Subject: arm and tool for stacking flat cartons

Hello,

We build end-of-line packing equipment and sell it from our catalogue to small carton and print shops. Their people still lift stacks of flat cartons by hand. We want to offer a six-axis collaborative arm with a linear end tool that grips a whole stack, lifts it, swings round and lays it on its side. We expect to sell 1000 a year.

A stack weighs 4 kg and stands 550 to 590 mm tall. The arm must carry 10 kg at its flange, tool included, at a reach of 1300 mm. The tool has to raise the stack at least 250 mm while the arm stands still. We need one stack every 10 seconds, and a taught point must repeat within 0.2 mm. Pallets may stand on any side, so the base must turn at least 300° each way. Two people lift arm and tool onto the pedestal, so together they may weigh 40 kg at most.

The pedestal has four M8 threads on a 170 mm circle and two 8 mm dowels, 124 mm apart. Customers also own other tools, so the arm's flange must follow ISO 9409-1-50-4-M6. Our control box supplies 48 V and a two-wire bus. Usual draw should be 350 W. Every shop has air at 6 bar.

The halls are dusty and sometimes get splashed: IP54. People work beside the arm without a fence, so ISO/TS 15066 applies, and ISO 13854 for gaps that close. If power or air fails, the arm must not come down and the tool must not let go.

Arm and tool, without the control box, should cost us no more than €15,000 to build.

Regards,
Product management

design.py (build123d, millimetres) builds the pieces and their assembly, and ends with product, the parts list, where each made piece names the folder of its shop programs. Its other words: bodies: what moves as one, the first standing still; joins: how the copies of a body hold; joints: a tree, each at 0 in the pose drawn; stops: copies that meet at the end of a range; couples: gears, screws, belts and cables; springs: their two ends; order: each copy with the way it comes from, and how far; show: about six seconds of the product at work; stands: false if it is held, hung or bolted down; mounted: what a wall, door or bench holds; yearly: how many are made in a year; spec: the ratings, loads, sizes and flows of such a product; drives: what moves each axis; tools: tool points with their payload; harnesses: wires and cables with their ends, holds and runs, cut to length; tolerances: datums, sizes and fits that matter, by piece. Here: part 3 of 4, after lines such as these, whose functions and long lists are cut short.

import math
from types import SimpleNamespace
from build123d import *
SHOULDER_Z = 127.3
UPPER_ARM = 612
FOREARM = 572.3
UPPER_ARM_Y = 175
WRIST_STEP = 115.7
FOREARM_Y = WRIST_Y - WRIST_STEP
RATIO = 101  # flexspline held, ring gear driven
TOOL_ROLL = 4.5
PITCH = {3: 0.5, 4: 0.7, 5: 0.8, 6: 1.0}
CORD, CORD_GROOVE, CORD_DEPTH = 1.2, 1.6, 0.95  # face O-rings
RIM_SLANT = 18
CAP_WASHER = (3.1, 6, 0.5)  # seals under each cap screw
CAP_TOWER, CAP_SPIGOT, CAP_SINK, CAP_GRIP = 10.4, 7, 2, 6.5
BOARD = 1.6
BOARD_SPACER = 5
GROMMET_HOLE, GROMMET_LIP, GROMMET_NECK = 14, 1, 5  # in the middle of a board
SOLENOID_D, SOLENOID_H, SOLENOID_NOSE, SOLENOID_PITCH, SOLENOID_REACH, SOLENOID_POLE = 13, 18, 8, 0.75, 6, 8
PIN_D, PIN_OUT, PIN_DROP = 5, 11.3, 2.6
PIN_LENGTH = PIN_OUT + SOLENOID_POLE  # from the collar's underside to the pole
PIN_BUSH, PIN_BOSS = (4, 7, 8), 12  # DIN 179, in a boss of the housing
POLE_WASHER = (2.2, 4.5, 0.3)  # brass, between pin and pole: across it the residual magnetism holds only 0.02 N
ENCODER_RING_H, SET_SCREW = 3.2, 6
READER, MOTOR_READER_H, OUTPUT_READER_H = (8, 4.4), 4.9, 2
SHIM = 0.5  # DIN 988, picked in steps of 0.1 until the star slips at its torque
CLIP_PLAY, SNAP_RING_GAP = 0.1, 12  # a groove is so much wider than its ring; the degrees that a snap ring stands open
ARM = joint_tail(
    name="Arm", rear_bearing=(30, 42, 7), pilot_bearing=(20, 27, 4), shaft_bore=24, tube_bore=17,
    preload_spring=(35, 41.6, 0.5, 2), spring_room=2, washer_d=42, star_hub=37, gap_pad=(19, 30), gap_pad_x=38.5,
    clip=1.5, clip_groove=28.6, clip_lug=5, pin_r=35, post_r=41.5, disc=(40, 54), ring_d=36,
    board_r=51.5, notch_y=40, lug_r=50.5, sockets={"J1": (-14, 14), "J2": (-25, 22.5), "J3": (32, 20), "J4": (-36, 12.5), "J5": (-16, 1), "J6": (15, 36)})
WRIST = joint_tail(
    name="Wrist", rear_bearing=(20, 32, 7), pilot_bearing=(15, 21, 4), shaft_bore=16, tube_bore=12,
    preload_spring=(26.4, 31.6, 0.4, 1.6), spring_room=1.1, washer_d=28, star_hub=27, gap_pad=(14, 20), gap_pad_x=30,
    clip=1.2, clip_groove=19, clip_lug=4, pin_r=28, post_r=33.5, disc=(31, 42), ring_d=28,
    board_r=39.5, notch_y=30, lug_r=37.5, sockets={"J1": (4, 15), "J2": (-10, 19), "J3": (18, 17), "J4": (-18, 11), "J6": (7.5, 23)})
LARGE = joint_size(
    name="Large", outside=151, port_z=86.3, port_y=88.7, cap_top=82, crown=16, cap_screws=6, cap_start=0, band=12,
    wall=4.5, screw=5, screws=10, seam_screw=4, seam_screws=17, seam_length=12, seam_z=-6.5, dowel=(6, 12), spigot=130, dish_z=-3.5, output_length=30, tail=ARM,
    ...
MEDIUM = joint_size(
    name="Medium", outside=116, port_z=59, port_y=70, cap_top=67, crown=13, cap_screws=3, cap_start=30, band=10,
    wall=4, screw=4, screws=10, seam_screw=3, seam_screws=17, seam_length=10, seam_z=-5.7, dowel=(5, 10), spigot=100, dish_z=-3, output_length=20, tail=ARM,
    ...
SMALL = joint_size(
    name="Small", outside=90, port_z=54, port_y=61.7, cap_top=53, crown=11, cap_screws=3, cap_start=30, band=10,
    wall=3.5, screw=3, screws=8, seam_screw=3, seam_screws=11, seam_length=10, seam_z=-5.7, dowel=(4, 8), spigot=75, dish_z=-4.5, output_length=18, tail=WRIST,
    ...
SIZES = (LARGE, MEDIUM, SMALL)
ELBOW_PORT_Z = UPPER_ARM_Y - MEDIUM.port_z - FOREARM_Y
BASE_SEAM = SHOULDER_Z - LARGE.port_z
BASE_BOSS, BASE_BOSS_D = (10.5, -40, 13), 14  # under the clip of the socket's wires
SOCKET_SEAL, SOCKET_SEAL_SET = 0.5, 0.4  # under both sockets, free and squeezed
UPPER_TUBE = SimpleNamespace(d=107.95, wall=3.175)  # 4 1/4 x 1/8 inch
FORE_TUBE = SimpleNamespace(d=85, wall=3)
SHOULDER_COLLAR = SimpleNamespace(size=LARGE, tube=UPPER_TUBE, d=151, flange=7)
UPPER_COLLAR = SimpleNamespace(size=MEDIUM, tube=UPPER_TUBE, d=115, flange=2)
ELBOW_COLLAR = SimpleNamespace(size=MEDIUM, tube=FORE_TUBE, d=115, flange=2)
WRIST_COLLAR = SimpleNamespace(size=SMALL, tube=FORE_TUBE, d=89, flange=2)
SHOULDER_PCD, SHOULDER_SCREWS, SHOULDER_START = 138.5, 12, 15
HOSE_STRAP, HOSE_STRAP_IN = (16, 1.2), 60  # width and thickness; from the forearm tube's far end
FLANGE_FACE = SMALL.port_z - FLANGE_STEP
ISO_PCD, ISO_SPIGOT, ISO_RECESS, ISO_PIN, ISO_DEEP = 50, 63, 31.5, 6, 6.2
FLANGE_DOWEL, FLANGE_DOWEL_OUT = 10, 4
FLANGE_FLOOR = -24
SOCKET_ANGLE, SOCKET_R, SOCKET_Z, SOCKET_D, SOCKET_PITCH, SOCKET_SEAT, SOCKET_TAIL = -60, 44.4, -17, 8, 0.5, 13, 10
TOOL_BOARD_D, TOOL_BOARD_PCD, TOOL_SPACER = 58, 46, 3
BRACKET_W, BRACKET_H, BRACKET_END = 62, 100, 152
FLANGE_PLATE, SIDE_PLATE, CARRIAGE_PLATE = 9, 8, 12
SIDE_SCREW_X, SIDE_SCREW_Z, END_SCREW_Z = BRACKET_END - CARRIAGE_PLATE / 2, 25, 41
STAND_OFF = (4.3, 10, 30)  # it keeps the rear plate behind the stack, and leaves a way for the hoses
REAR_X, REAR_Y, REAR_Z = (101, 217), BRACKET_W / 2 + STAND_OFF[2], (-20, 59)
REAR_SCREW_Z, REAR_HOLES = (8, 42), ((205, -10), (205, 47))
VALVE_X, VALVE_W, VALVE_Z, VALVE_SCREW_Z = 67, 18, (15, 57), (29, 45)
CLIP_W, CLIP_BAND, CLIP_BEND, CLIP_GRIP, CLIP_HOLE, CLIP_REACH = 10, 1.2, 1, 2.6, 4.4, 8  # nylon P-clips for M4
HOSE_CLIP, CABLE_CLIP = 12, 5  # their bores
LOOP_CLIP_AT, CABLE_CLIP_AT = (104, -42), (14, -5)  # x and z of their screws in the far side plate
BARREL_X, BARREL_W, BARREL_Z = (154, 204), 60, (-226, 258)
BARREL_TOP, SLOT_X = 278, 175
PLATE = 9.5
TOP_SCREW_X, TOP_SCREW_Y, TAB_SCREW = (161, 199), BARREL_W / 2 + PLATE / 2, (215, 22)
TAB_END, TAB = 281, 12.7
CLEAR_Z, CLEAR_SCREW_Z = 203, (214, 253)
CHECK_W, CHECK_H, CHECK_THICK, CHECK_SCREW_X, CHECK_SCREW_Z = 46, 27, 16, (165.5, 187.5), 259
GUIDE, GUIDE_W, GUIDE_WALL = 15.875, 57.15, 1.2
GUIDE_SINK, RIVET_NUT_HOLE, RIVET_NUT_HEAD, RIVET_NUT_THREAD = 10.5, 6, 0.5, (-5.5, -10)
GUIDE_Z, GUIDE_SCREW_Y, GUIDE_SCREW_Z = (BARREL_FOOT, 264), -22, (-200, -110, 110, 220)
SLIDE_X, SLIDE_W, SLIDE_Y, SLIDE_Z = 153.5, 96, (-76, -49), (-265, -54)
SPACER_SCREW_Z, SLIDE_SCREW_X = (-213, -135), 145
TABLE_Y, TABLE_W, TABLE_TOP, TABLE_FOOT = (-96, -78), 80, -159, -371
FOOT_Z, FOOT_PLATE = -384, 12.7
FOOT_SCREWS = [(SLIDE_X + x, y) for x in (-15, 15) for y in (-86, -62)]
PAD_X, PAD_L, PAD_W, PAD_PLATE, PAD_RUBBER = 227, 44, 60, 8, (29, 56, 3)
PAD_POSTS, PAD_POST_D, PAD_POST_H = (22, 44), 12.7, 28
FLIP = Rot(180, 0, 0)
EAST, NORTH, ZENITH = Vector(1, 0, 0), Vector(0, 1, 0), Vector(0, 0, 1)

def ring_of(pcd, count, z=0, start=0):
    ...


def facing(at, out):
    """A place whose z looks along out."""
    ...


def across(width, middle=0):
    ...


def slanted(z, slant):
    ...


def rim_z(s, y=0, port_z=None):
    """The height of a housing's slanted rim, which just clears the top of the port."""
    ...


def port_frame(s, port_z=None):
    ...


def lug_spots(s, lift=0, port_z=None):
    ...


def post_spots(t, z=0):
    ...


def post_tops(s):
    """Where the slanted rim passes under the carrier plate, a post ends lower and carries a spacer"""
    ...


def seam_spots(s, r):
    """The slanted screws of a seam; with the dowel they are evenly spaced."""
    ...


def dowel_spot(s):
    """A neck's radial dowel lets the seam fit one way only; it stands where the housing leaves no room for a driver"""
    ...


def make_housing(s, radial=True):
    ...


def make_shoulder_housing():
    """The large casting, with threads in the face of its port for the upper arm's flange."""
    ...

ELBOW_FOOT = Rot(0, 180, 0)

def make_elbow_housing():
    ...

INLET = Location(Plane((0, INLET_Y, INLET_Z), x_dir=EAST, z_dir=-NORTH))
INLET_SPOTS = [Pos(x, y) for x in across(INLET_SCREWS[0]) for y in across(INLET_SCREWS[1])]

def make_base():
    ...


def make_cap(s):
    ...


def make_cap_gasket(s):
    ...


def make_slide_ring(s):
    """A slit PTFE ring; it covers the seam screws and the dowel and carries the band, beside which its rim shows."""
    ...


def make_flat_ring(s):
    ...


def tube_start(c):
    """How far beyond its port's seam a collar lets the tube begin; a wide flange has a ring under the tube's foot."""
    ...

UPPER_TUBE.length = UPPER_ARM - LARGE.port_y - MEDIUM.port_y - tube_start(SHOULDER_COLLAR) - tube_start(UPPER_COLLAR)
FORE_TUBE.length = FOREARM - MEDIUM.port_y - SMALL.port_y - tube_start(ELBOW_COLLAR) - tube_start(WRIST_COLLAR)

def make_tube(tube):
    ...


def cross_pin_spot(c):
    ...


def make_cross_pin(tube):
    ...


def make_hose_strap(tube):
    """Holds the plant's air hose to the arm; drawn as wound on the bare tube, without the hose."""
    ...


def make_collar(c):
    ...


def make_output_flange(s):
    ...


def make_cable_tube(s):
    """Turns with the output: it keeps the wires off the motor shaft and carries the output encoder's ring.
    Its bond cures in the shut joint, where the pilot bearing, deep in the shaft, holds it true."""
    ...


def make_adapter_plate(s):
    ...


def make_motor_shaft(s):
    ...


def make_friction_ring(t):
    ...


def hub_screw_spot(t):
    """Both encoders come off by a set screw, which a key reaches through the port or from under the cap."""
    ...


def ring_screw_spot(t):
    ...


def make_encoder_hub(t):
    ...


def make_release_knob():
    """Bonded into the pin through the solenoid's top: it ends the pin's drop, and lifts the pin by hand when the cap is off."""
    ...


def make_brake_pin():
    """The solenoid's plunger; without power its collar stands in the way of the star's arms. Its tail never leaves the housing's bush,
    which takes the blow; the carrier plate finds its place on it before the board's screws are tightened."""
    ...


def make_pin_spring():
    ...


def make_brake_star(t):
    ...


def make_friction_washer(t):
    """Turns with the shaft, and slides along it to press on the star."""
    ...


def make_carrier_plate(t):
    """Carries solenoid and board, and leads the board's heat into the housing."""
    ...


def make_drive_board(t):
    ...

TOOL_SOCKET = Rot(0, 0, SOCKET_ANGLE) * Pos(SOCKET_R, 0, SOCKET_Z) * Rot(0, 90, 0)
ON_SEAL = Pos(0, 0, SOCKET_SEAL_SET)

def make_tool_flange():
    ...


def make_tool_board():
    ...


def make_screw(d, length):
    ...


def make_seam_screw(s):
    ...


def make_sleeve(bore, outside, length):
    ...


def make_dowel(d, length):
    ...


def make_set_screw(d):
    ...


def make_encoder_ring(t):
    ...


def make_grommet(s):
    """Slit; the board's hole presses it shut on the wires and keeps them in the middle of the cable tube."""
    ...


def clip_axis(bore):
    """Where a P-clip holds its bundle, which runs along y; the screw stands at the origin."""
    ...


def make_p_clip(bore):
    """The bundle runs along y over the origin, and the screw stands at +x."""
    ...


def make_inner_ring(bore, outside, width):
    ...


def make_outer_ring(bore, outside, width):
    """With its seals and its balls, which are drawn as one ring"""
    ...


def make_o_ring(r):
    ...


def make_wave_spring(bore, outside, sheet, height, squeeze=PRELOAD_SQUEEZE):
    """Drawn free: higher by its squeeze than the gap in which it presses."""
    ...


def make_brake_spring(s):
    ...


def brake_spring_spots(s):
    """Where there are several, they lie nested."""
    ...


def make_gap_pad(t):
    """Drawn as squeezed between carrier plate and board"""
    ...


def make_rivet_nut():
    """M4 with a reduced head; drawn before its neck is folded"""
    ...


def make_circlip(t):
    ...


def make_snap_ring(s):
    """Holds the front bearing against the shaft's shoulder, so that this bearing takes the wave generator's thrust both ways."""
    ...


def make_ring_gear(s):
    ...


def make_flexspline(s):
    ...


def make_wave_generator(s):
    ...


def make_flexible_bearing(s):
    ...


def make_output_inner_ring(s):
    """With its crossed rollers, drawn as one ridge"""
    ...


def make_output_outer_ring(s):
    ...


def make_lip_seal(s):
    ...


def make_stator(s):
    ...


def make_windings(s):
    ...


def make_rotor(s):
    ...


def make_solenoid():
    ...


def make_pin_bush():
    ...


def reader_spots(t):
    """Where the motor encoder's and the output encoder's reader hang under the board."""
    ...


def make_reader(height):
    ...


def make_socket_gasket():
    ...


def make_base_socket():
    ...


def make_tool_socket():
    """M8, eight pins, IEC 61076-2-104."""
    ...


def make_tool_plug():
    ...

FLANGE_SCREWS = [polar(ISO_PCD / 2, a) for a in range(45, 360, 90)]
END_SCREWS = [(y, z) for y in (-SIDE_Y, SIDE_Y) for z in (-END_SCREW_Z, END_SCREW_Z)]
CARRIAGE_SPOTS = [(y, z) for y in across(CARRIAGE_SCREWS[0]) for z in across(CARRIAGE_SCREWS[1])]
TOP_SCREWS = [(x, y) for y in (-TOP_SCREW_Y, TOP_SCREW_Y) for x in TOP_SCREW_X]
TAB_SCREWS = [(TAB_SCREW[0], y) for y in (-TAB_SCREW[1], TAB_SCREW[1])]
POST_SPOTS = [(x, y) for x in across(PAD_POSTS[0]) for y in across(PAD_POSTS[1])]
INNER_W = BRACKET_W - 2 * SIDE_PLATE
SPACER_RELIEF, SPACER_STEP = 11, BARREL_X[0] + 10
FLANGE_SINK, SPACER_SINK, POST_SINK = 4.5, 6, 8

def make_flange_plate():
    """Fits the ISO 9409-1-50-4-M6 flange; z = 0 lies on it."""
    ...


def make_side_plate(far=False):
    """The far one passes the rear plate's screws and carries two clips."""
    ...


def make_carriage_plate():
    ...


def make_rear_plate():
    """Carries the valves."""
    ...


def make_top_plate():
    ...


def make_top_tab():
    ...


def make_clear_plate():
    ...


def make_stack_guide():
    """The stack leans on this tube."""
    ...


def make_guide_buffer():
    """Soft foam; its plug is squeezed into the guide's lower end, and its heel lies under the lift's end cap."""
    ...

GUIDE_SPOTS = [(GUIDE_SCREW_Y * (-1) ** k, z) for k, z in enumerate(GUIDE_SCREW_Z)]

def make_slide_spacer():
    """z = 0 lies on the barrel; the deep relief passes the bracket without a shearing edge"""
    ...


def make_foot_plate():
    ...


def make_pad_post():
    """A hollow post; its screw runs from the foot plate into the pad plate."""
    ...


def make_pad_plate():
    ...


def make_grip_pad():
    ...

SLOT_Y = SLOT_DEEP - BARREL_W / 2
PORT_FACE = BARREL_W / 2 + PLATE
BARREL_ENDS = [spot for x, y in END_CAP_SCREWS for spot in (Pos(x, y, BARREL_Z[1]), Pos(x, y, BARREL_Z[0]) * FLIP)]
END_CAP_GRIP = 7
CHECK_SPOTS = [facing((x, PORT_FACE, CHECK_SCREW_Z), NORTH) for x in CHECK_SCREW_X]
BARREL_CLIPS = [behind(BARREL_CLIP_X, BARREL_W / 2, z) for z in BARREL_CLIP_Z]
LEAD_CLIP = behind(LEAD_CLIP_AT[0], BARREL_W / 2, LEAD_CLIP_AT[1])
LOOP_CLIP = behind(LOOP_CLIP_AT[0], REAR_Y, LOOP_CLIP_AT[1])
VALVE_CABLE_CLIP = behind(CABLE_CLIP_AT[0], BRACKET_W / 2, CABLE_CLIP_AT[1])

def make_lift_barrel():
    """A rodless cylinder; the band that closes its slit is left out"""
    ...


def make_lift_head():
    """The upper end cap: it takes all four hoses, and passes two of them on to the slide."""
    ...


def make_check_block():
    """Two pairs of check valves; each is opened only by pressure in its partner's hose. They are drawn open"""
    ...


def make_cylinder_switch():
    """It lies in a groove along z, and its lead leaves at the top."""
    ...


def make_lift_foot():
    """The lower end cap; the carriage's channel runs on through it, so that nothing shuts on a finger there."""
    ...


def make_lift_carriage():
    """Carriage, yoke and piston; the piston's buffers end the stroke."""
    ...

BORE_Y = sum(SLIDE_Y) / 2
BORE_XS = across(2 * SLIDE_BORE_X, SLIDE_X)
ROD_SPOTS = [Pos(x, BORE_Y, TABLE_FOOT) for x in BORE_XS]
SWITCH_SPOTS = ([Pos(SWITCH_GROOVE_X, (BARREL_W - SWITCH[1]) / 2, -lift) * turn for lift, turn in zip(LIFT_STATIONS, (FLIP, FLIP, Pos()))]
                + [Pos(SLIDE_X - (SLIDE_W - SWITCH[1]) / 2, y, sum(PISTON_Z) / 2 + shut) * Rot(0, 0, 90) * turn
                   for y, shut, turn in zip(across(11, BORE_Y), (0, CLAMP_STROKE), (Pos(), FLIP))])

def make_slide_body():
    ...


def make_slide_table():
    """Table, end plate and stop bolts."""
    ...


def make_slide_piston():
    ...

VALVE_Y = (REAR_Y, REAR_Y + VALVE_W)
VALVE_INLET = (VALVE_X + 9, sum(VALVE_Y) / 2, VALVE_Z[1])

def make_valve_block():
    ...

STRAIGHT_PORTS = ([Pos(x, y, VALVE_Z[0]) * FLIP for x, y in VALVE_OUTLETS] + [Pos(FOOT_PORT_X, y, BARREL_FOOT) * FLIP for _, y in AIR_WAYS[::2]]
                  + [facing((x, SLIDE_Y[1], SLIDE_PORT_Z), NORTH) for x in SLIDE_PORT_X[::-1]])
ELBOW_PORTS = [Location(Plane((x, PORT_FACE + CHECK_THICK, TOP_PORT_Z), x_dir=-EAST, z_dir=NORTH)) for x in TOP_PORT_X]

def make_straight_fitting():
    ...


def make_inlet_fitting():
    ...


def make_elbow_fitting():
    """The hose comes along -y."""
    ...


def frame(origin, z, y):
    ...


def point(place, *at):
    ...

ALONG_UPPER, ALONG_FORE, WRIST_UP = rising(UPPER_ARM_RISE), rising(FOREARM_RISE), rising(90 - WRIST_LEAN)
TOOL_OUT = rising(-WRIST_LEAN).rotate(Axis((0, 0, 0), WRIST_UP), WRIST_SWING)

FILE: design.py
SHOULDER_AT = Vector(0, UPPER_ARM_Y, SHOULDER_Z)
ELBOW_AT = SHOULDER_AT + ALONG_UPPER * UPPER_ARM
WRIST_1_AT = ELBOW_AT + NORTH * (FOREARM_Y - UPPER_ARM_Y) + ALONG_FORE * FOREARM
WRIST_2_AT = WRIST_1_AT + NORTH * WRIST_STEP
WRIST_3_AT = WRIST_2_AT - WRIST_UP * WRIST_STEP


def joint(number, name, size, nth, centre, cap, port, housing, output):
    """nth counts the modules of one size; housing and output name the links that these two belong to."""
    place = frame(centre - cap * size.port_z, cap, port)
    return SimpleNamespace(number=number, name=name, size=size, nth=nth, place=place, housing=housing, output=output,
                           port=place * port_frame(size), tail=place * Pos(0, 0, size.rear_z))


J1, J2, J3, J4, J5, J6 = JOINTS = [
    joint(1, "base", LARGE, 0, Vector(0, 0, SHOULDER_Z), ZENITH, NORTH, "shoulder link", "base"),
    joint(2, "shoulder", LARGE, 1, SHOULDER_AT, NORTH, ALONG_UPPER, "upper arm", "shoulder link"),
    joint(3, "elbow", MEDIUM, 0, ELBOW_AT, NORTH, -ALONG_UPPER, "upper arm", "forearm"),
    joint(4, "wrist 1", SMALL, 0, WRIST_1_AT, -NORTH, -ALONG_FORE, "forearm", "first wrist link"),
    joint(5, "wrist 2", SMALL, 1, WRIST_2_AT, WRIST_UP, -NORTH, "first wrist link", "second wrist link"),
    joint(6, "wrist 3", SMALL, 2, WRIST_3_AT, -TOOL_OUT, WRIST_UP, "second wrist link", "flange")]
ELBOW = frame(J3.place.position, -NORTH, ALONG_FORE)
ELBOW_PORT = ELBOW * port_frame(MEDIUM, ELBOW_PORT_Z)
FLANGE = J6.place * Rot(0, 0, -TOOL_ROLL)
SOCKET_AT = FLANGE * TOOL_SOCKET * ON_SEAL
TOOL = FLANGE * Location(Plane((0, 0, FLANGE_FACE), x_dir=-ZENITH, z_dir=NORTH))
J1.neck, J2.neck, J3.neck, J4.neck, J5.neck, J6.neck = Pos(0, 0, BASE_SEAM), J1.port, ELBOW * ELBOW_FOOT, J5.port, J6.port, FLANGE

for size in SIZES:
    size.housings = [j.place for j in JOINTS if j.size is size]
    size.outputs = [j.neck for j in JOINTS if j.size is size]
    size.caps = list(size.housings)
MEDIUM.caps.append(ELBOW * Pos(0, 0, ELBOW_PORT_Z - MEDIUM.port_z))
LARGE.seams = LARGE.outputs + [J2.port]
MEDIUM.seams = MEDIUM.outputs + [J3.port, ELBOW_PORT]
SMALL.seams = SMALL.outputs + [J4.port]
for tail in (ARM, WRIST):
    tail.housings = [j.tail for j in JOINTS if j.size.tail is tail]
    tail.pilots = [j.place * Pos(0, 0, j.size.pilot_z) for j in JOINTS if j.size.tail is tail]
UPPER_TUBE.pins = [J2.port * cross_pin_spot(SHOULDER_COLLAR), J3.port * cross_pin_spot(UPPER_COLLAR)]
FORE_TUBE.pins = [ELBOW_PORT * cross_pin_spot(ELBOW_COLLAR), J4.port * cross_pin_spot(WRIST_COLLAR)]
HOSE_CLIPS = [TOOL * clip for clip in (*BARREL_CLIPS, LOOP_CLIP)]
CABLE_CLIPS = [TOOL * LEAD_CLIP, TOOL * VALVE_CABLE_CLIP, Pos(BASE_BOSS)]

NEAR = Rot(90, 0, 0)  # a plate whose z looks along the tool's -y
FAR = Rot(-90, 0, 0)
OUTWARD = Location(Plane.YZ)
INWARD = Location(Plane((0, 0, 0), x_dir=-NORTH, z_dir=-EAST))
GUIDE_X = BARREL_X[1] + RIVET_NUT_HEAD + GUIDE / 2
PAD_Z = FOOT_Z + PAD_POST_H
TOOL_BOARD_Z = FLANGE_FLOOR + TOOL_SPACER


def copies(places, piece, spots=(Pos(),)):
    return [place * spot * piece for place in places for spot in spots]


def lifted(z):
    return [Pos(0, 0, z)]


def from_below(spots):
    return [spot * FLIP for spot in spots]


def in_tails(piece, spots):
    """Copies in the cap end of all six joints; spots gives their places in a tail."""
    return [j.tail * spot * piece for j in JOINTS for spot in spots(j.size.tail)]


def on_tool(piece, spots, turn=Pos()):
    return [TOOL * Pos(*spot) * turn * piece for spot in spots]


if __name__ == "__main__":
    cap_screw, cap_washer, board_screw = make_screw(3, 12), make_sleeve(*CAP_WASHER), make_screw(3, 16)
    assembly = Compound(children=[
        Pos() * make_base(),  # Base-1
        INLET * make_socket_gasket(),  # Base socket gasket-1
        INLET * ON_SEAL * make_base_socket(),  # Base socket-1
        *copies([INLET * ON_SEAL * Pos(0, 0, 3)], make_screw(3, 8), INLET_SPOTS),  # Socket screw
        J1.place * make_housing(LARGE),  # Large housing-1
        J2.place * make_shoulder_housing(),  # Shoulder housing-1
        J3.place * make_housing(MEDIUM),  # Medium housing-1
        ELBOW * make_elbow_housing(),  # Elbow housing-1
        *copies(SMALL.housings, make_housing(SMALL)),  # Small housing
        J2.port * make_collar(SHOULDER_COLLAR),  # Shoulder collar-1
        *copies([J2.port], make_screw(4, 12), ring_of(SHOULDER_PCD, SHOULDER_SCREWS, SHOULDER_COLLAR.flange - 4.3, SHOULDER_START)),  # Shoulder collar screw
        J2.port * Pos(0, 0, tube_start(SHOULDER_COLLAR)) * make_tube(UPPER_TUBE),  # Upper arm tube-1
        J3.port * make_collar(UPPER_COLLAR),  # Upper arm collar-1
        ELBOW_PORT * make_collar(ELBOW_COLLAR),  # Elbow collar-1

        ELBOW_PORT * Pos(0, 0, tube_start(ELBOW_COLLAR)) * make_tube(FORE_TUBE),  # Forearm tube-1
        J4.port * make_collar(WRIST_COLLAR),  # Wrist collar-1
        *copies(UPPER_TUBE.pins, make_cross_pin(UPPER_TUBE)),  # Upper arm cross pin
        *copies(FORE_TUBE.pins, make_cross_pin(FORE_TUBE)),  # Forearm cross pin
        J2.port * Pos(0, 0, tube_start(SHOULDER_COLLAR) + UPPER_TUBE.length / 2) * make_hose_strap(UPPER_TUBE),  # Upper arm hose strap-1
        ELBOW_PORT * Pos(0, 0, tube_start(ELBOW_COLLAR) + FORE_TUBE.length - HOSE_STRAP_IN) * make_hose_strap(FORE_TUBE),  # Forearm hose strap-1

        *copies(LARGE.caps, make_cap(LARGE)),  # Large cap
        *copies(LARGE.caps, make_cap_gasket(LARGE), [Location(slanted(rim_z(LARGE), RIM_SLANT))]),  # Large cap gasket
        *copies(LARGE.seams, make_slide_ring(LARGE)),  # Large slide ring
        *copies(LARGE.seams, make_flat_ring(LARGE)),  # Large flat ring
        *copies(LARGE.outputs, make_seam_screw(LARGE), seam_spots(LARGE, LARGE.seam_r)),  # Large seam screw
        *copies(LARGE.seams, make_dowel(*LARGE.dowel), [dowel_spot(LARGE)]),  # Large seam dowel
        *copies(LARGE.outputs, make_output_flange(LARGE)),  # Large output flange
        *copies(LARGE.outputs, make_cable_tube(LARGE)),  # Large cable tube
        *copies(LARGE.outputs, make_o_ring(LARGE.ring_seal_r), lifted(LARGE.gear_z - CORD_DEPTH / 2)),  # Large flange O-ring
        *copies(LARGE.outputs, make_screw(LARGE.screw, LARGE.output_length), from_below(ring_of(LARGE.ring_pcd, LARGE.screws, LARGE.dish_z))),  # Large output screw
        *copies(LARGE.outputs, make_ring_gear(LARGE)),  # Large ring gear
        *copies(LARGE.outputs, make_output_inner_ring(LARGE)),  # Large output bearing inner ring
        *copies(LARGE.housings, make_output_outer_ring(LARGE)),  # Large output bearing outer ring
        *copies(LARGE.housings, make_lip_seal(LARGE)),  # Large lip seal
        *copies(LARGE.housings, make_flexspline(LARGE)),  # Large flexspline
        *copies(LARGE.housings, make_flexible_bearing(LARGE)),  # Large flexible bearing
        *copies(LARGE.housings, make_wave_generator(LARGE)),  # Large wave generator
        *copies(LARGE.housings, make_adapter_plate(LARGE)),  # Large adapter plate
        *copies(LARGE.housings, make_o_ring(LARGE.hat_seal_r), lifted(LARGE.adapter_z + CORD_DEPTH / 2)),  # Large adapter O-ring
        *copies(LARGE.housings, make_screw(LARGE.screw, LARGE.gear_length), from_below(ring_of(LARGE.gear_pcd, LARGE.gear_screws, LARGE.cross_z))),  # Large gear screw
        *copies(LARGE.housings, make_inner_ring(*LARGE.front_bearing), lifted(LARGE.front_z)),  # Large front bearing inner ring
        *copies(LARGE.housings, make_outer_ring(*LARGE.front_bearing), lifted(LARGE.front_z)),  # Large front bearing outer ring
        *copies(LARGE.housings, make_snap_ring(LARGE), lifted(LARGE.snap_z)),  # Large snap ring
        *copies(LARGE.housings, make_motor_shaft(LARGE)),  # Large motor shaft
        *copies(LARGE.housings, make_stator(LARGE)),  # Large stator
        *copies(LARGE.housings, make_windings(LARGE)),  # Large windings
        *copies(LARGE.housings, make_rotor(LARGE)),  # Large rotor
        *copies(LARGE.housings, make_brake_spring(LARGE), brake_spring_spots(LARGE)),  # Large brake wave spring
        *copies(LARGE.housings, make_grommet(LARGE), lifted(LARGE.rear_z + LARGE.tail.board_z)),  # Large cable grommet

        *copies(MEDIUM.caps, make_cap(MEDIUM)),  # Medium cap
        *copies(MEDIUM.caps, make_cap_gasket(MEDIUM), [Location(slanted(rim_z(MEDIUM), RIM_SLANT))]),  # Medium cap gasket
        *copies(MEDIUM.seams, make_slide_ring(MEDIUM)),  # Medium slide ring
        *copies(MEDIUM.seams, make_flat_ring(MEDIUM)),  # Medium flat ring
        *copies(MEDIUM.seams, make_seam_screw(MEDIUM), seam_spots(MEDIUM, MEDIUM.seam_r)),  # Medium seam screw
        *copies(MEDIUM.seams, make_dowel(*MEDIUM.dowel), [dowel_spot(MEDIUM)]),  # Medium seam dowel
        *copies(MEDIUM.outputs, make_output_flange(MEDIUM)),  # Medium output flange
        *copies(MEDIUM.outputs, make_cable_tube(MEDIUM)),  # Medium cable tube
        *copies(MEDIUM.outputs, make_o_ring(MEDIUM.ring_seal_r), lifted(MEDIUM.gear_z - CORD_DEPTH / 2)),  # Medium flange O-ring
        *copies(MEDIUM.outputs, make_screw(MEDIUM.screw, MEDIUM.output_length), from_below(ring_of(MEDIUM.ring_pcd, MEDIUM.screws, MEDIUM.dish_z))),  # Medium output screw
        *copies(MEDIUM.outputs, make_ring_gear(MEDIUM)),  # Medium ring gear
        *copies(MEDIUM.outputs, make_output_inner_ring(MEDIUM)),  # Medium output bearing inner ring
        *copies(MEDIUM.housings, make_output_outer_ring(MEDIUM)),  # Medium output bearing outer ring
        *copies(MEDIUM.housings, make_lip_seal(MEDIUM)),  # Medium lip seal
        *copies(MEDIUM.housings, make_flexspline(MEDIUM)),  # Medium flexspline
        *copies(MEDIUM.housings, make_flexible_bearing(MEDIUM)),  # Medium flexible bearing
        *copies(MEDIUM.housings, make_wave_generator(MEDIUM)),  # Medium wave generator
        *copies(MEDIUM.housings, make_adapter_plate(MEDIUM)),  # Medium adapter plate
        *copies(MEDIUM.housings, make_o_ring(MEDIUM.hat_seal_r), lifted(MEDIUM.adapter_z + CORD_DEPTH / 2)),  # Medium adapter O-ring
        *copies(MEDIUM.housings, make_screw(MEDIUM.screw, MEDIUM.gear_length), from_below(ring_of(MEDIUM.gear_pcd, MEDIUM.gear_screws, MEDIUM.cross_z))),  # Medium gear screw
        *copies(MEDIUM.housings, make_inner_ring(*MEDIUM.front_bearing), lifted(MEDIUM.front_z)),  # Medium front bearing inner ring
        *copies(MEDIUM.housings, make_outer_ring(*MEDIUM.front_bearing), lifted(MEDIUM.front_z)),  # Medium front bearing outer ring
        *copies(MEDIUM.housings, make_snap_ring(MEDIUM), lifted(MEDIUM.snap_z)),  # Medium snap ring
        *copies(MEDIUM.housings, make_motor_shaft(MEDIUM)),  # Medium motor shaft
        *copies(MEDIUM.housings, make_stator(MEDIUM)),  # Medium stator
        *copies(MEDIUM.housings, make_windings(MEDIUM)),  # Medium windings
        *copies(MEDIUM.housings, make_rotor(MEDIUM)),  # Medium rotor
        *copies(MEDIUM.housings, make_brake_spring(MEDIUM), brake_spring_spots(MEDIUM)),  # Medium brake wave spring
        *copies(MEDIUM.housings, make_grommet(MEDIUM), lifted(MEDIUM.rear_z + MEDIUM.tail.board_z)),  # Medium cable grommet

        *copies(SMALL.caps, make_cap(SMALL)),  # Small cap
        *copies(SMALL.caps, make_cap_gasket(SMALL), [Location(slanted(rim_z(SMALL), RIM_SLANT))]),  # Small cap gasket
        *copies(SMALL.seams, make_slide_ring(SMALL)),  # Small slide ring
        *copies(SMALL.seams, make_flat_ring(SMALL)),  # Small flat ring
        *copies(SMALL.seams, make_seam_screw(SMALL), seam_spots(SMALL, SMALL.seam_r)),  # Small seam screw
        *copies(SMALL.seams, make_dowel(*SMALL.dowel), [dowel_spot(SMALL)]),  # Small seam dowel
        *copies(SMALL.outputs, make_output_flange(SMALL)),  # Small output flange
        *copies(SMALL.outputs, make_cable_tube(SMALL)),  # Small cable tube
        *copies(SMALL.outputs, make_o_ring(SMALL.ring_seal_r), lifted(SMALL.gear_z - CORD_DEPTH / 2)),  # Small flange O-ring
        *copies(SMALL.outputs, make_screw(SMALL.screw, SMALL.output_length), from_below(ring_of(SMALL.ring_pcd, SMALL.screws, SMALL.dish_z))),  # Small output screw
        *copies(SMALL.outputs, make_ring_gear(SMALL)),  # Small ring gear
        *copies(SMALL.outputs, make_output_inner_ring(SMALL)),  # Small output bearing inner ring
        *copies(SMALL.housings, make_output_outer_ring(SMALL)),  # Small output bearing outer ring
        *copies(SMALL.housings, make_lip_seal(SMALL)),  # Small lip seal
        *copies(SMALL.housings, make_flexspline(SMALL)),  # Small flexspline
        *copies(SMALL.housings, make_flexible_bearing(SMALL)),  # Small flexible bearing
        *copies(SMALL.housings, make_wave_generator(SMALL)),  # Small wave generator
        *copies(SMALL.housings, make_adapter_plate(SMALL)),  # Small adapter plate
        *copies(SMALL.housings, make_o_ring(SMALL.hat_seal_r), lifted(SMALL.adapter_z + CORD_DEPTH / 2)),  # Small adapter O-ring
        *copies(SMALL.housings, make_screw(SMALL.screw, SMALL.gear_length), from_below(ring_of(SMALL.gear_pcd, SMALL.gear_screws, SMALL.cross_z))),  # Small gear screw
        *copies(SMALL.housings, make_inner_ring(*SMALL.front_bearing), lifted(SMALL.front_z)),  # Small front bearing inner ring
        *copies(SMALL.housings, make_outer_ring(*SMALL.front_bearing), lifted(SMALL.front_z)),  # Small front bearing outer ring
        *copies(SMALL.housings, make_snap_ring(SMALL), lifted(SMALL.snap_z)),  # Small snap ring
        *copies(SMALL.housings, make_motor_shaft(SMALL)),  # Small motor shaft
        *copies(SMALL.housings, make_stator(SMALL)),  # Small stator
        *copies(SMALL.housings, make_windings(SMALL)),  # Small windings
        *copies(SMALL.housings, make_rotor(SMALL)),  # Small rotor
        *copies(SMALL.housings, make_brake_spring(SMALL), brake_spring_spots(SMALL)),  # Small brake wave spring
        *copies(SMALL.housings, make_grommet(SMALL), lifted(SMALL.rear_z + SMALL.tail.board_z)),  # Small cable grommet

        *copies(ARM.pilots, make_inner_ring(*ARM.pilot_bearing)),  # Arm pilot bearing inner ring
        *copies(ARM.pilots, make_outer_ring(*ARM.pilot_bearing)),  # Arm pilot bearing outer ring
        *copies(ARM.housings, make_inner_ring(*ARM.rear_bearing)),  # Arm rear bearing inner ring
        *copies(ARM.housings, make_outer_ring(*ARM.rear_bearing)),  # Arm rear bearing outer ring
        *copies(ARM.housings, make_wave_spring(*ARM.preload_spring), lifted(ARM.rear_bearing[2])),  # Arm preload spring
        *copies(ARM.housings, make_friction_ring(ARM)),  # Arm friction ring
        *copies(ARM.housings, make_brake_star(ARM), lifted(ARM.star_z)),  # Arm brake star
        *copies(ARM.housings, make_friction_washer(ARM), lifted(ARM.washer_z)),  # Arm friction washer
        *copies(ARM.housings, make_sleeve(ARM.shaft + 0.1, ARM.washer_d, SHIM), lifted(ARM.shim_z)),  # Arm brake shim
        *copies(ARM.housings, make_circlip(ARM), lifted(ARM.clip_z)),  # Arm circlip
        *copies(ARM.housings, make_encoder_hub(ARM)),  # Arm encoder hub
        *copies(ARM.housings, make_sleeve(*ARM.disc, 1), lifted(ARM.disc_z)),  # Arm motor encoder disc
        *copies(ARM.housings, make_encoder_ring(ARM)),  # Arm output encoder ring
        *copies(ARM.housings, make_carrier_plate(ARM), lifted(ARM.carrier_z)),  # Arm carrier plate
        *copies(ARM.housings, make_gap_pad(ARM), [Pos(ARM.gap_pad_x, 0, ARM.board_z - BOARD_SPACER)]),  # Thermal pad
        *copies(ARM.housings, make_drive_board(ARM), lifted(ARM.board_z)),  # Arm drive board

        *copies(WRIST.pilots, make_inner_ring(*WRIST.pilot_bearing)),  # Wrist pilot bearing inner ring
        *copies(WRIST.pilots, make_outer_ring(*WRIST.pilot_bearing)),  # Wrist pilot bearing outer ring
        *copies(WRIST.housings, make_inner_ring(*WRIST.rear_bearing)),  # Wrist rear bearing inner ring
        *copies(WRIST.housings, make_outer_ring(*WRIST.rear_bearing)),  # Wrist rear bearing outer ring
        *copies(WRIST.housings, make_wave_spring(*WRIST.preload_spring), lifted(WRIST.rear_bearing[2])),  # Wrist preload spring
        *copies(WRIST.housings, make_friction_ring(WRIST)),  # Wrist friction ring
        *copies(WRIST.housings, make_brake_star(WRIST), lifted(WRIST.star_z)),  # Wrist brake star
        *copies(WRIST.housings, make_friction_washer(WRIST), lifted(WRIST.washer_z)),  # Wrist friction washer
        *copies(WRIST.housings, make_sleeve(WRIST.shaft + 0.1, WRIST.washer_d, SHIM), lifted(WRIST.shim_z)),  # Wrist brake shim
        *copies(WRIST.housings, make_circlip(WRIST), lifted(WRIST.clip_z)),  # Wrist circlip
        *copies(WRIST.housings, make_encoder_hub(WRIST)),  # Wrist encoder hub
        *copies(WRIST.housings, make_sleeve(*WRIST.disc, 1), lifted(WRIST.disc_z)),  # Wrist motor encoder disc
        *copies(WRIST.housings, make_encoder_ring(WRIST)),  # Wrist output encoder ring
        *copies(WRIST.housings, make_carrier_plate(WRIST), lifted(WRIST.carrier_z)),  # Wrist carrier plate
        *copies(WRIST.housings, make_gap_pad(WRIST), [Pos(WRIST.gap_pad_x, 0, WRIST.board_z - BOARD_SPACER)]),  # Wrist thermal pad
        *copies(WRIST.housings, make_drive_board(WRIST), lifted(WRIST.board_z)),  # Wrist drive board

        *in_tails(make_solenoid(), lambda t: [Pos(-t.pin_r, 0, t.pin_z + PIN_OUT)]),  # Brake solenoid
        *in_tails(make_pin_spring(), lambda t: [Pos(-t.pin_r, 0, t.pin_z + PIN_LENGTH)]),  # Pin spring
        *in_tails(make_brake_pin(), lambda t: [Pos(-t.pin_r, 0, t.pin_z)]),  # Brake pin
        *in_tails(make_sleeve(*POLE_WASHER), lambda t: [Pos(-t.pin_r, 0, t.pin_z + PIN_LENGTH - POLE_WASHER[2])]),  # Pole washer
        *in_tails(make_pin_bush(), lambda t: [Pos(-t.pin_r, 0, t.deck_z - PIN_BUSH[2])]),  # Pin bush
        *in_tails(make_release_knob(), lambda t: [Pos(-t.pin_r, 0, t.pin_z)]),  # Release knob
        *in_tails(make_set_screw(3), lambda t: [hub_screw_spot(t)]),  # Encoder hub screw
        *in_tails(make_set_screw(2), lambda t: [ring_screw_spot(t)]),  # Encoder ring screw
        *in_tails(make_reader(MOTOR_READER_H), lambda t: [Pos(*reader_spots(t)[0], t.board_z)]),  # Motor encoder reader
        *in_tails(make_reader(OUTPUT_READER_H), lambda t: [Pos(*reader_spots(t)[1], t.board_z)]),  # Output encoder reader
        *in_tails(make_sleeve(3.2, 6, BOARD_SPACER), lambda t: post_spots(t, t.board_z - BOARD_SPACER)),  # Board spacer
        *[j.tail * spot * board_screw for j in JOINTS for spot in post_spots(j.size.tail, j.size.tail.board_z + BOARD)[:j.size.high_posts]],  # Board screw
        *copies([J3.place], make_sleeve(3.2, 6, BOARD_SPACER), post_tops(MEDIUM)[MEDIUM.high_posts:]),  # Post spacer
        *copies([J3.tail], make_screw(3, 20), post_spots(ARM, ARM.board_z + BOARD)[MEDIUM.high_posts:]),  # Long board screw
        *[c for s in SIZES for c in copies(s.caps, cap_screw, lug_spots(s, CAP_GRIP - CAP_SINK + CAP_WASHER[2]))],  # Cap screw
        *[c for s in SIZES for c in copies(s.caps, cap_washer, lug_spots(s, CAP_GRIP - CAP_SINK))],  # Cap screw washer

        FLANGE * make_tool_flange(),  # Tool flange-1
        FLANGE * Pos(0, 0, TOOL_BOARD_Z) * make_tool_board(),  # Tool board-1
        *copies([FLANGE], make_sleeve(3.2, 6, TOOL_SPACER), ring_of(TOOL_BOARD_PCD, 3, FLANGE_FLOOR)),  # Tool board spacer
        *copies([FLANGE], make_screw(3, 10), ring_of(TOOL_BOARD_PCD, 3, TOOL_BOARD_Z + BOARD)),  # Tool board screw
        FLANGE * TOOL_SOCKET * make_sleeve(SOCKET_D, SOCKET_D + 3, SOCKET_SEAL),  # Tool socket seal-1
        SOCKET_AT * make_tool_socket(),  # Tool socket-1
        SOCKET_AT * make_tool_plug(),  # Tool plug-1

        TOOL * OUTWARD * make_flange_plate(),  # Flange plate-1
        TOOL * OUTWARD * Pos(0, ISO_PCD / 2, FLANGE_DOWEL_OUT - FLANGE_DOWEL) * make_dowel(ISO_PIN, FLANGE_DOWEL),  # Flange dowel-1
        *on_tool(make_screw(6, 12), [(FLANGE_PLATE - FLANGE_SINK, y, z) for y, z in FLANGE_SCREWS], OUTWARD),  # Flange screw
        TOOL * NEAR * Pos(0, 0, INNER_W / 2) * make_side_plate(),  # Near side plate-1
        TOOL * FAR * Pos(0, 0, INNER_W / 2) * make_side_plate(far=True),  # Far side plate-1
        *on_tool(make_screw(4, 16), [(0, y, z) for y, z in END_SCREWS], INWARD),  # Bracket end screw
        *copies([TOOL * NEAR, TOOL * FAR], make_screw(4, 12), [Pos(SIDE_SCREW_X, y, BRACKET_W / 2 - 4.3) for y in across(2 * SIDE_SCREW_Z)]),  # Bracket side screw
        TOOL * Pos(BRACKET_END, 0, 0) * INWARD * make_carriage_plate(),  # Carriage plate-1
        *on_tool(make_screw(5, 16), [(BRACKET_END - CARRIAGE_PLATE + 5.3, y, z) for y, z in CARRIAGE_SPOTS], INWARD),  # Carriage screw
        *on_tool(make_sleeve(*STAND_OFF), [(x, BRACKET_W / 2, z) for x, z in (*[(SIDE_SCREW_X, z) for z in REAR_SCREW_Z], LOOP_CLIP_AT)], FAR),  # Stand-off
        TOOL * Pos(0, REAR_Y + SIDE_PLATE, 0) * NEAR * make_rear_plate(),  # Rear plate-1
        *on_tool(make_screw(4, 50), [(SIDE_SCREW_X, REAR_Y + SIDE_PLATE - 4.3, z) for z in REAR_SCREW_Z], FAR),  # Rear plate screw
        *copies(HOSE_CLIPS, make_p_clip(HOSE_CLIP), [Pos(clip_axis(HOSE_CLIP).position.X, 0)]),  # Loom P-clip
        *copies(CABLE_CLIPS, make_p_clip(CABLE_CLIP), [Pos(clip_axis(CABLE_CLIP).position.X, 0)]),  # Cable P-clip
        *copies(HOSE_CLIPS[:-1] + CABLE_CLIPS, make_screw(4, 10), lifted(CLIP_GRIP)),  # Clip screw
        TOOL * LOOP_CLIP * Pos(0, 0, CLIP_GRIP) * make_screw(4, 40),  # Loop clip screw-1
        TOOL * make_valve_block(),  # Valve block-1
        *on_tool(make_screw(3, 35), [(VALVE_X + 5, VALVE_Y[0] + SIDE_PLATE / 2, z) for z in VALVE_SCREW_Z], INWARD),  # Valve screw
        TOOL * Pos(VALVE_INLET) * make_inlet_fitting(),  # Air inlet fitting-1
        *copies([TOOL], make_straight_fitting(), STRAIGHT_PORTS),  # Straight fitting
        *copies([TOOL], make_elbow_fitting(), ELBOW_PORTS),  # Elbow fitting
        TOOL * make_lift_carriage(),  # Lift carriage-1
        TOOL * make_lift_barrel(),  # Lift barrel-1
        TOOL * make_lift_head(),  # Lift upper end cap-1
        TOOL * make_check_block(),  # Check valve block-1
        *copies([TOOL * spot for spot in CHECK_SPOTS], make_screw(3, 20), lifted(CHECK_THICK - 3.3)),  # Check valve screw
        *copies([TOOL], make_cylinder_switch(), SWITCH_SPOTS),  # Cylinder switch
        TOOL * make_lift_foot(),  # Lift lower end cap-1
        *copies([TOOL], make_screw(4, 16), [spot * Pos(0, 0, END_CAP_GRIP) for spot in BARREL_ENDS]),  # End cap screw
        TOOL * Pos(GUIDE_X, 0, 0) * make_stack_guide(),  # Stack guide-1
        TOOL * Pos(GUIDE_X, 0, GUIDE_Z[0]) * make_guide_buffer(),  # Guide buffer-1
        *on_tool(make_rivet_nut(), [(BARREL_X[1] + RIVET_NUT_HEAD, y, z) for y, z in GUIDE_SPOTS], INWARD),  # Guide rivet nut
        *on_tool(make_screw(4, 50), [(BARREL_X[0] + GUIDE_SINK, y, z) for y, z in GUIDE_SPOTS], INWARD),  # Guide screw
        TOOL * Pos(0, -BARREL_W / 2, 0) * NEAR * make_clear_plate(),  # Clear plate-1
        *on_tool(make_screw(5, 16), [(SLOT_X, 5.3 - PORT_FACE, z) for z in CLEAR_SCREW_Z], NEAR),  # Clear plate screw
        TOOL * Pos(0, 0, BARREL_TOP) * make_top_plate(),  # Top plate-1
        *on_tool(make_screw(4, 16), [(x, y, BARREL_TOP + PLATE - 4.3) for x, y in TOP_SCREWS]),  # Top plate screw
        TOOL * Pos(0, 0, BARREL_TOP - TAB) * make_top_tab(),  # Top tab-1
        *on_tool(make_screw(6, 14), [(x, y, BARREL_TOP + PLATE - 6.3) for x, y in TAB_SCREWS]),  # Tab screw
        TOOL * Pos(0, -BARREL_W / 2, 0) * NEAR * make_slide_spacer(),  # Slide spacer-1
        *on_tool(make_screw(5, 25), [(SLOT_X, SLIDE_Y[1] + SPACER_SINK, z) for z in SPACER_SCREW_Z], NEAR),  # Spacer screw
        *on_tool(make_screw(5, 12), [(SLIDE_SCREW_X, -BARREL_W / 2 - SPACER_RELIEF - 5.3, z) for z in SPACER_SCREW_Z], FAR),  # Slide screw
        TOOL * make_slide_body(),  # Slide body-1
        TOOL * make_slide_table(),  # Slide table-1
        *on_tool(make_slide_piston(), [(x, BORE_Y, 0) for x in BORE_XS]),  # Slide piston
        TOOL * Pos(0, 0, FOOT_Z - FOOT_PLATE) * make_foot_plate(),  # Foot plate-1
        *on_tool(make_screw(5, 16), [(x, y, FOOT_Z - FOOT_PLATE + 5.3) for x, y in FOOT_SCREWS], FLIP),  # Foot plate screw
        *on_tool(make_pad_post(), [(PAD_X + x, y, FOOT_Z) for x, y in POST_SPOTS]),  # Pad post
        TOOL * Pos(PAD_X, 0, PAD_Z) * make_pad_plate(),  # Pad plate-1
        *on_tool(make_screw(5, 40), [(PAD_X + x, y, FOOT_Z - FOOT_PLATE + POST_SINK) for x, y in POST_SPOTS], FLIP),  # Post screw
        TOOL * Pos(PAD_X, 0, PAD_Z + PAD_PLATE) * make_grip_pad(),  # Grip pad-1
    ])


# ---- Parts list
GREY, BLUE, SILVER, UNIT_GREY = "#636361 paint", "#8f9cab plastic", "anodised aluminium", "#838381 anodised"
WROUGHT, CAST = "aluminium 6061-T6", "aluminium A356"
pieces, bodies, joins, order = {}, {"base": []}, [], []


def made(material, finish, *names):
    for name in names:
        pieces[name] = {"folder": name.lower().replace(" ", "_"), "material": material, "finish": finish}


def bought(name, what, material, finish, grams, **more):
    pieces[name] = {"bought": what, "material": material, "finish": finish, "grams": grams, **more}


def screws(d, length, *names):
    for name in names:
        pieces[name] = {"bought": f"ISO4762 M{d}x{length}"}


def threads(d, depth, spots, male=False, pitch=None):
    return [{"male": male, "d": d, "pitch": pitch or PITCH[d], "from": spot.position, "to": point(spot, 0, 0, -depth)} for spot in spots]


def bearing(name, number, bore, outside, width):
    grams = 0.0045 * (outside**2 - bore**2) * width
    for ring, share in (("inner", 0.35), ("outer", 0.65)):
        bought(f"{name} {ring} ring", f"deep groove ball bearing {number}-2RS, {bore} x {outside} x {width}", "bearing steel", "ground steel", round(grams * share, 1))


def snap_ring(name, shaft, groove, breadth, thickness):
    grams = round(0.024 * (groove + breadth) * breadth * thickness, 1)
    bought(name, f"shaft circlip without lugs DIN 9927 {shaft} x {thickness}, groove {groove} x {thickness + CLIP_PLAY:.2g}", "spring steel", "blackened spring steel", grams)


def wave_spring(name, sizes, newtons):
    grams = round(0.0062 * (sizes[1]**2 - sizes[0]**2) * sizes[2], 1)
    bought(name, "wave spring washer {} x {} x {}, ".format(*sizes) + f"{newtons} N", "spring steel", "bright steel", grams, flexible=True)


made(CAST, GREY, "Large housing", "Shoulder housing", "Medium housing", "Elbow housing", "Small housing")
made(CAST, "#8c8c8a paint", "Base")
made("aluminium 6063-T6", UNIT_GREY, "Upper arm tube", "Forearm tube")
made("stainless steel 304", "bright steel", "Upper arm cross pin", "Forearm cross pin")
for name, length, grams in (("Upper arm", 450, 5), ("Forearm", 350, 4)):
    bought(f"{name} hose strap", f"hook-and-loop strap {HOSE_STRAP[0]} x {length}, black", "PA6", "black plastic", grams, flexible=True)
made(WROUGHT, SILVER, "Shoulder collar", "Upper arm collar", "Elbow collar", "Wrist collar", "Tool flange")

# grams of ring gear, flexspline, cam, flexible bearing, output bearing's rings, stator, windings and rotor
for s, front, grams in ((LARGE, 6808, (410, 205, 185, 150, 905, 915, 291, 173, 191)), (MEDIUM, 6807, (170, 120, 66, 60, 430, 470, 161, 113, 113)),
                        (SMALL, 6805, (60, 62, 20, 18, 195, 210, 68, 72, 54))):
    gear = f"strain wave reducer, hat set size {s.gear} with Oldham coupling, 100 to 1, {s.rated} N m"
    cross = f"bolted crossed roller bearing {s.teeth_d + 2} x {s.gear_d} x {s.cross_w} with lip seal"
    motor = f"frameless torque motor {s.motor_d} x {s.stack}, bore {s.rotor_bore}, {s.motor_nm} N m, 48 V, wound for {s.speed * RATIO // 6} rpm"
    kinds = [("ring gear", gear, "ductile iron", "grey steel"), ("flexspline", gear, "alloy steel", "bright steel"),
             ("wave generator", gear, "alloy steel", "bright steel"), ("flexible bearing", gear, "bearing steel", "ground steel"),
             ("output bearing inner ring", cross, "bearing steel", "ground steel"), ("output bearing outer ring", cross, "bearing steel", "blackened steel"),
             ("stator", motor, "laminated silicon steel", "steel"), ("windings", motor, "copper, potted", "copper"),
             ("rotor", motor, "steel ring with neodymium magnets", "nickel")]
    for (name, *kind), weight in zip(kinds, grams):
        bought(f"{s.name} {name}", *kind, weight)
    pieces[f"{s.name} output bearing inner ring"]["threads"] = threads(s.screw, 2.4 * s.screw, from_below(ring_of(s.ring_pcd, s.screws, s.cross_z)))
    bought(f"{s.name} lip seal", cross, "rubber NBR", "black rubber", s.screw)
    bearing(f"{s.name} front bearing", front, *s.front_bearing)
    snap_ring(f"{s.name} snap ring", s.front_bearing[0], *s.snap_ring)
    for name, r in (("adapter", s.hat_seal_r), ("flange", s.ring_seal_r)):
        pieces[f"{s.name} {name} O-ring"] = {"bought": f"ORING {2 * r - CORD:.4g}x{CORD}"}
    made(WROUGHT, "aluminium", f"{s.name} adapter plate", f"{s.name} cable tube")
    made("alloy steel 42CrMo4", "bright steel", f"{s.name} motor shaft")
    made("PC-ABS", BLUE, f"{s.name} cap")
    made("foam", "black rubber", f"{s.name} cap gasket")
    made("rubber NBR", "black rubber", f"{s.name} flat ring")
    wave_spring(f"{s.name} brake wave spring", s.brake_spring, s.brake_newtons)
    made("PTFE", "white plastic", f"{s.name} slide ring")
    pieces[f"{s.name} slide ring"]["flexible"] = True
    screws(s.screw, s.gear_length, f"{s.name} gear screw")
    screws(s.screw, s.output_length, f"{s.name} output screw")
    pieces[f"{s.name} seam screw"] = {"bought": f"ISO10642 M{s.seam_screw}x{s.seam_length}"}
    pieces[f"{s.name} seam dowel"] = {"bought": "ISO2338 {}x{}".format(*s.dowel)}
    bought(f"{s.name} cable grommet", f"slit strain relief grommet, hole {GROMMET_HOLE}, panel {BOARD}, cable {s.bundle}", "TPE", "black rubber", 0.7)
made("steel C45", "blackened steel", "Large output flange", "Medium output flange")
made("aluminium 7075-T6", "aluminium", "Small output flange")
for t, rear, pilot, preload, grams in ((ARM, 6806, 6704, 75, 3), (WRIST, 6804, 6702, 50, 1.2)):
    bearing(f"{t.name} rear bearing", rear, *t.rear_bearing)
    bearing(f"{t.name} pilot bearing", pilot, *t.pilot_bearing)
    wave_spring(f"{t.name} preload spring", t.preload_spring, preload)
    bought(f"{t.name} circlip", f"shaft circlip DIN 471 {t.shaft} x {t.clip}, groove {t.clip_groove} x {t.clip + CLIP_PLAY:.2g}", "spring steel", "blackened spring steel", grams)
    bought(f"{t.name} motor encoder disc", f"optical encoder disc {t.disc[0]} x {t.disc[1]}, 2048 lines", "aluminium", "chrome", grams)
    bought(f"{t.name} output encoder ring", f"magnetic encoder ring {t.ring_d}, bore {t.tube - 1}, absolute 19 bit", "steel", "blackened steel", 5 * grams,
           threads=threads(2, SET_SCREW, [ring_screw_spot(t)], pitch=0.4))
    bought(f"{t.name} brake shim", f"shim ring {t.shaft} x {t.washer_d} x {SHIM}, steel, DIN 988", "steel", "bright steel", grams)
    made("steel C45", "blackened steel", f"{t.name} brake star")
    made("phosphor bronze", "bronze", f"{t.name} friction ring", f"{t.name} friction washer")
    made(WROUGHT, "aluminium", f"{t.name} encoder hub")
    made("aluminium 5052-H32", "aluminium", f"{t.name} carrier plate")
    made("FR4", "green", f"{t.name} drive board")
made("steel C45", "bright steel", "Brake pin")
made("spring steel", "bright steel", "Pin spring")
made("brass C360", "brass", "Release knob")
made("FR4", "green", "Tool board")
bought("Brake solenoid", "tubular pull solenoid 13 x 18, bore 5, 48 ohm, 3 W without end, 48 V for 0.1 s", "steel", "zinc steel", 16,
       threads=threads(SOLENOID_NOSE, SOLENOID_REACH, [Pos()], True, SOLENOID_PITCH))
bought("Pin bush", "hardened drill bush DIN 179 A, {} x {} x {}".format(*PIN_BUSH), "case-hardened steel", "ground steel", 1.6)
bought("Pole washer", "brass washer ISO 7092, {} x {} x {}".format(*POLE_WASHER), "brass", "brass", 0.03)
bought("Motor encoder reader", "reflective optical encoder reader, SPI, 3.3 V", "epoxy", "black plastic", 0.5)
bought("Output encoder reader", "absolute magnetic encoder reader, SPI, 3.3 V", "epoxy", "black plastic", 0.3)
for name, t, grams in (("Thermal pad", ARM, 8), ("Wrist thermal pad", WRIST, 4)):
    bought(name, "soft thermal gap pad {} x {} x 5.5, 3 W/mK, self-adhesive".format(*t.gap_pad), "silicone", "grey rubber", grams)
bought("Cap screw washer", "nylon sealing washer {} x {} x {}, self-retaining".format(*CAP_WASHER), "PA6", "black plastic", 0.01)
for name in ("Board spacer", "Post spacer"):
    bought(name, "aluminium round spacer M3 x 5, plain, outside 6", "aluminium", "plain aluminium", 0.27)
bought("Tool board spacer", "aluminium round spacer M3 x 3, plain, outside 6", "aluminium", "plain aluminium", 0.16)
BASE_SOCKET, M8_SOCKET = "heavy-duty panel socket, 8 pins and earthed shell, 48 V, 10 A a pin, IP65", "circular connector M8 A, 8 pins, panel, 30 V, 1.5 A"
bought("Base socket", BASE_SOCKET, "zinc", "#777775 paint", 35)
bought("Base socket gasket", BASE_SOCKET, "rubber NBR", "black rubber", 0.4)
bought("Tool socket seal", M8_SOCKET, "rubber NBR", "black rubber", 0.03)
bought("Tool socket", M8_SOCKET, "brass", "nickel", 5, threads=threads(SOCKET_D, SOCKET_TAIL, [Pos()], True, SOCKET_PITCH) + threads(SOCKET_D, 5.5, lifted(8), True, 1))
bought("Tool plug", "circular connector M8 A, 8 pins, angled cable plug", "TPU", "black plastic", 6, threads=threads(SOCKET_D, 5.5, lifted(8), pitch=1))
made(WROUGHT, SILVER, "Flange plate", "Near side plate", "Far side plate", "Carriage plate", "Rear plate", "Top plate", "Top tab", "Slide spacer", "Foot plate", "Pad plate")
made(WROUGHT, UNIT_GREY, "Pad post")
made("aluminium 6063-T6", "#3f3f3d paint", "Stack guide")
bought("Guide rivet nut", "blind rivet nut M4, reduced head, sheet 0.5-3, steel", "zinc steel", "zinc steel", 1.1,
       threads=threads(4, RIVET_NUT_THREAD[0] - RIVET_NUT_THREAD[1], lifted(RIVET_NUT_THREAD[0])))
made("foam", "#3f3f3d plastic", "Guide buffer")
made("PC", "clear", "Clear plate")
made("rubber NBR", "dark grey rubber", "Grip pad")
LIFT = "rodless air cylinder 25 x 300 with guided carriage, magnetic piston, 295 N at 6 bar"
SLIDE = "air slide table, twin cylinder 20 x 100 with ball guide, stop bolts and stroke limiters, magnetic piston, 280 N at 6 bar"
bought("Lift carriage", LIFT, "aluminium", SILVER, 300, threads=threads(5, 11, [facing((BRACKET_END, y, z), -EAST) for y, z in CARRIAGE_SPOTS]))
bought("Lift barrel", LIFT, "aluminium", UNIT_GREY, 1620,
       threads=threads(5, 10, [facing((SLOT_X, SLOT_Y, z), -NORTH) for z in CLEAR_SCREW_Z + SPACER_SCREW_Z]) + threads(4, 12, BARREL_ENDS)
       + threads(4, 9, [*BARREL_CLIPS, LEAD_CLIP]))
bought("Lift upper end cap", LIFT, "aluminium", "#1f8a24 paint", 195, threads=threads(3, 8.5, CHECK_SPOTS) + threads(4, 12.5, [Pos(x, TOP_SCREW_Y, BARREL_TOP) for x in TOP_SCREW_X]))
bought("Lift lower end cap", LIFT, "aluminium", UNIT_GREY, 100, threads=threads(5, 5, STRAIGHT_PORTS[4:6]))
bought("Slide body", SLIDE, "aluminium", UNIT_GREY, 1150,
       threads=threads(5, 11, [facing((SLIDE_SCREW_X, SLIDE_Y[1], z), NORTH) for z in SPACER_SCREW_Z]) + threads(5, 4.5, STRAIGHT_PORTS[6:]))
bought("Slide table", SLIDE, "aluminium", UNIT_GREY, 620, threads=threads(5, 10.5, [Pos(x, y, FOOT_Z) * FLIP for x, y in FOOT_SCREWS]) + threads(6, 10, ROD_SPOTS))
bought("Slide piston", SLIDE, "stainless steel", "chrome", 85, threads=threads(6, 8, lifted(TABLE_FOOT), True))
bought("Valve block", "valve terminal 24 V 4 W with RS-485 node, pressure switch and socket for five switches: a soft-start 3/2 dump valve, shut without power, "
       "and two 5/3 solenoid valves, vented in the middle, one with a pressure regulator; M5 ports",
       "aluminium", "#77736c paint", 170, threads=threads(5, 6, [Pos(VALVE_INLET), *STRAIGHT_PORTS[:4]]))
bought("Check valve block", "double pilot-operated check valve with flow controls, two stations, M5, flanged on O-rings, with bleed buttons, 10 bar",
       "aluminium", UNIT_GREY, 50, threads=threads(5, 5, ELBOW_PORTS))
bought("Cylinder switch", "clip-in reed switch for a cylinder's 4 mm groove, with locking cam and leads, 24 V", "PA6", "black plastic", 1)
bought("Stand-off", "aluminium round spacer M4 x {2}, plain, outside {1}".format(*STAND_OFF), "aluminium", "plain aluminium", 5.2)
for name, bore, grams in (("Loom P-clip", HOSE_CLIP, 0.95), ("Cable P-clip", CABLE_CLIP, 0.6)):
    bought(name, f"nylon P-clip {bore} mm, {CLIP_W} wide, M4, black", "PA6", "black plastic", grams, flexible=True)
for name, what in (("Air inlet", "6 mm tube, round body"), ("Straight", "4 mm tube, round body"), ("Elbow", "4 mm tube, swivelling elbow")):
    bought(f"{name} fitting", f"miniature push-in fitting M5, {what}, 10 bar", "brass", "nickel", 4, threads=threads(5, 4, [Pos()], True))
pieces["Flange dowel"] = {"bought": f"ISO2338 {ISO_PIN}x{FLANGE_DOWEL}"}
pieces["Encoder hub screw"], pieces["Encoder ring screw"] = [{"bought": f"ISO4026 M{d}x{SET_SCREW}"} for d in (3, 2)]
screws(3, 8, "Socket screw")
screws(3, 10, "Tool board screw")
screws(3, 12, "Cap screw")
screws(3, 16, "Board screw")
screws(3, 20, "Long board screw", "Check valve screw")
screws(3, 35, "Valve screw")
screws(4, 10, "Clip screw")
screws(4, 12, "Shoulder collar screw", "Bracket side screw")
screws(4, 16, "Bracket end screw", "Top plate screw", "End cap screw")
screws(4, 40, "Loop clip screw")
screws(4, 50, "Guide screw", "Rear plate screw")
screws(5, 12, "Slide screw")
screws(5, 16, "Carriage screw", "Clear plate screw", "Foot plate screw")
screws(5, 25, "Spacer screw")
screws(5, 40, "Post screw")
screws(6, 12, "Flange screw")
screws(6, 14, "Tab screw")


# ---- Tolerances: the seats that centre the gears and the seams, and the ISO 9409-1 recess
tolerances = {}


def held_to(band, d, at, *names):
    for name in names:
        tolerances.setdefault(name, {"features": []})["features"].append({"at": at, "d": d, "size": band})
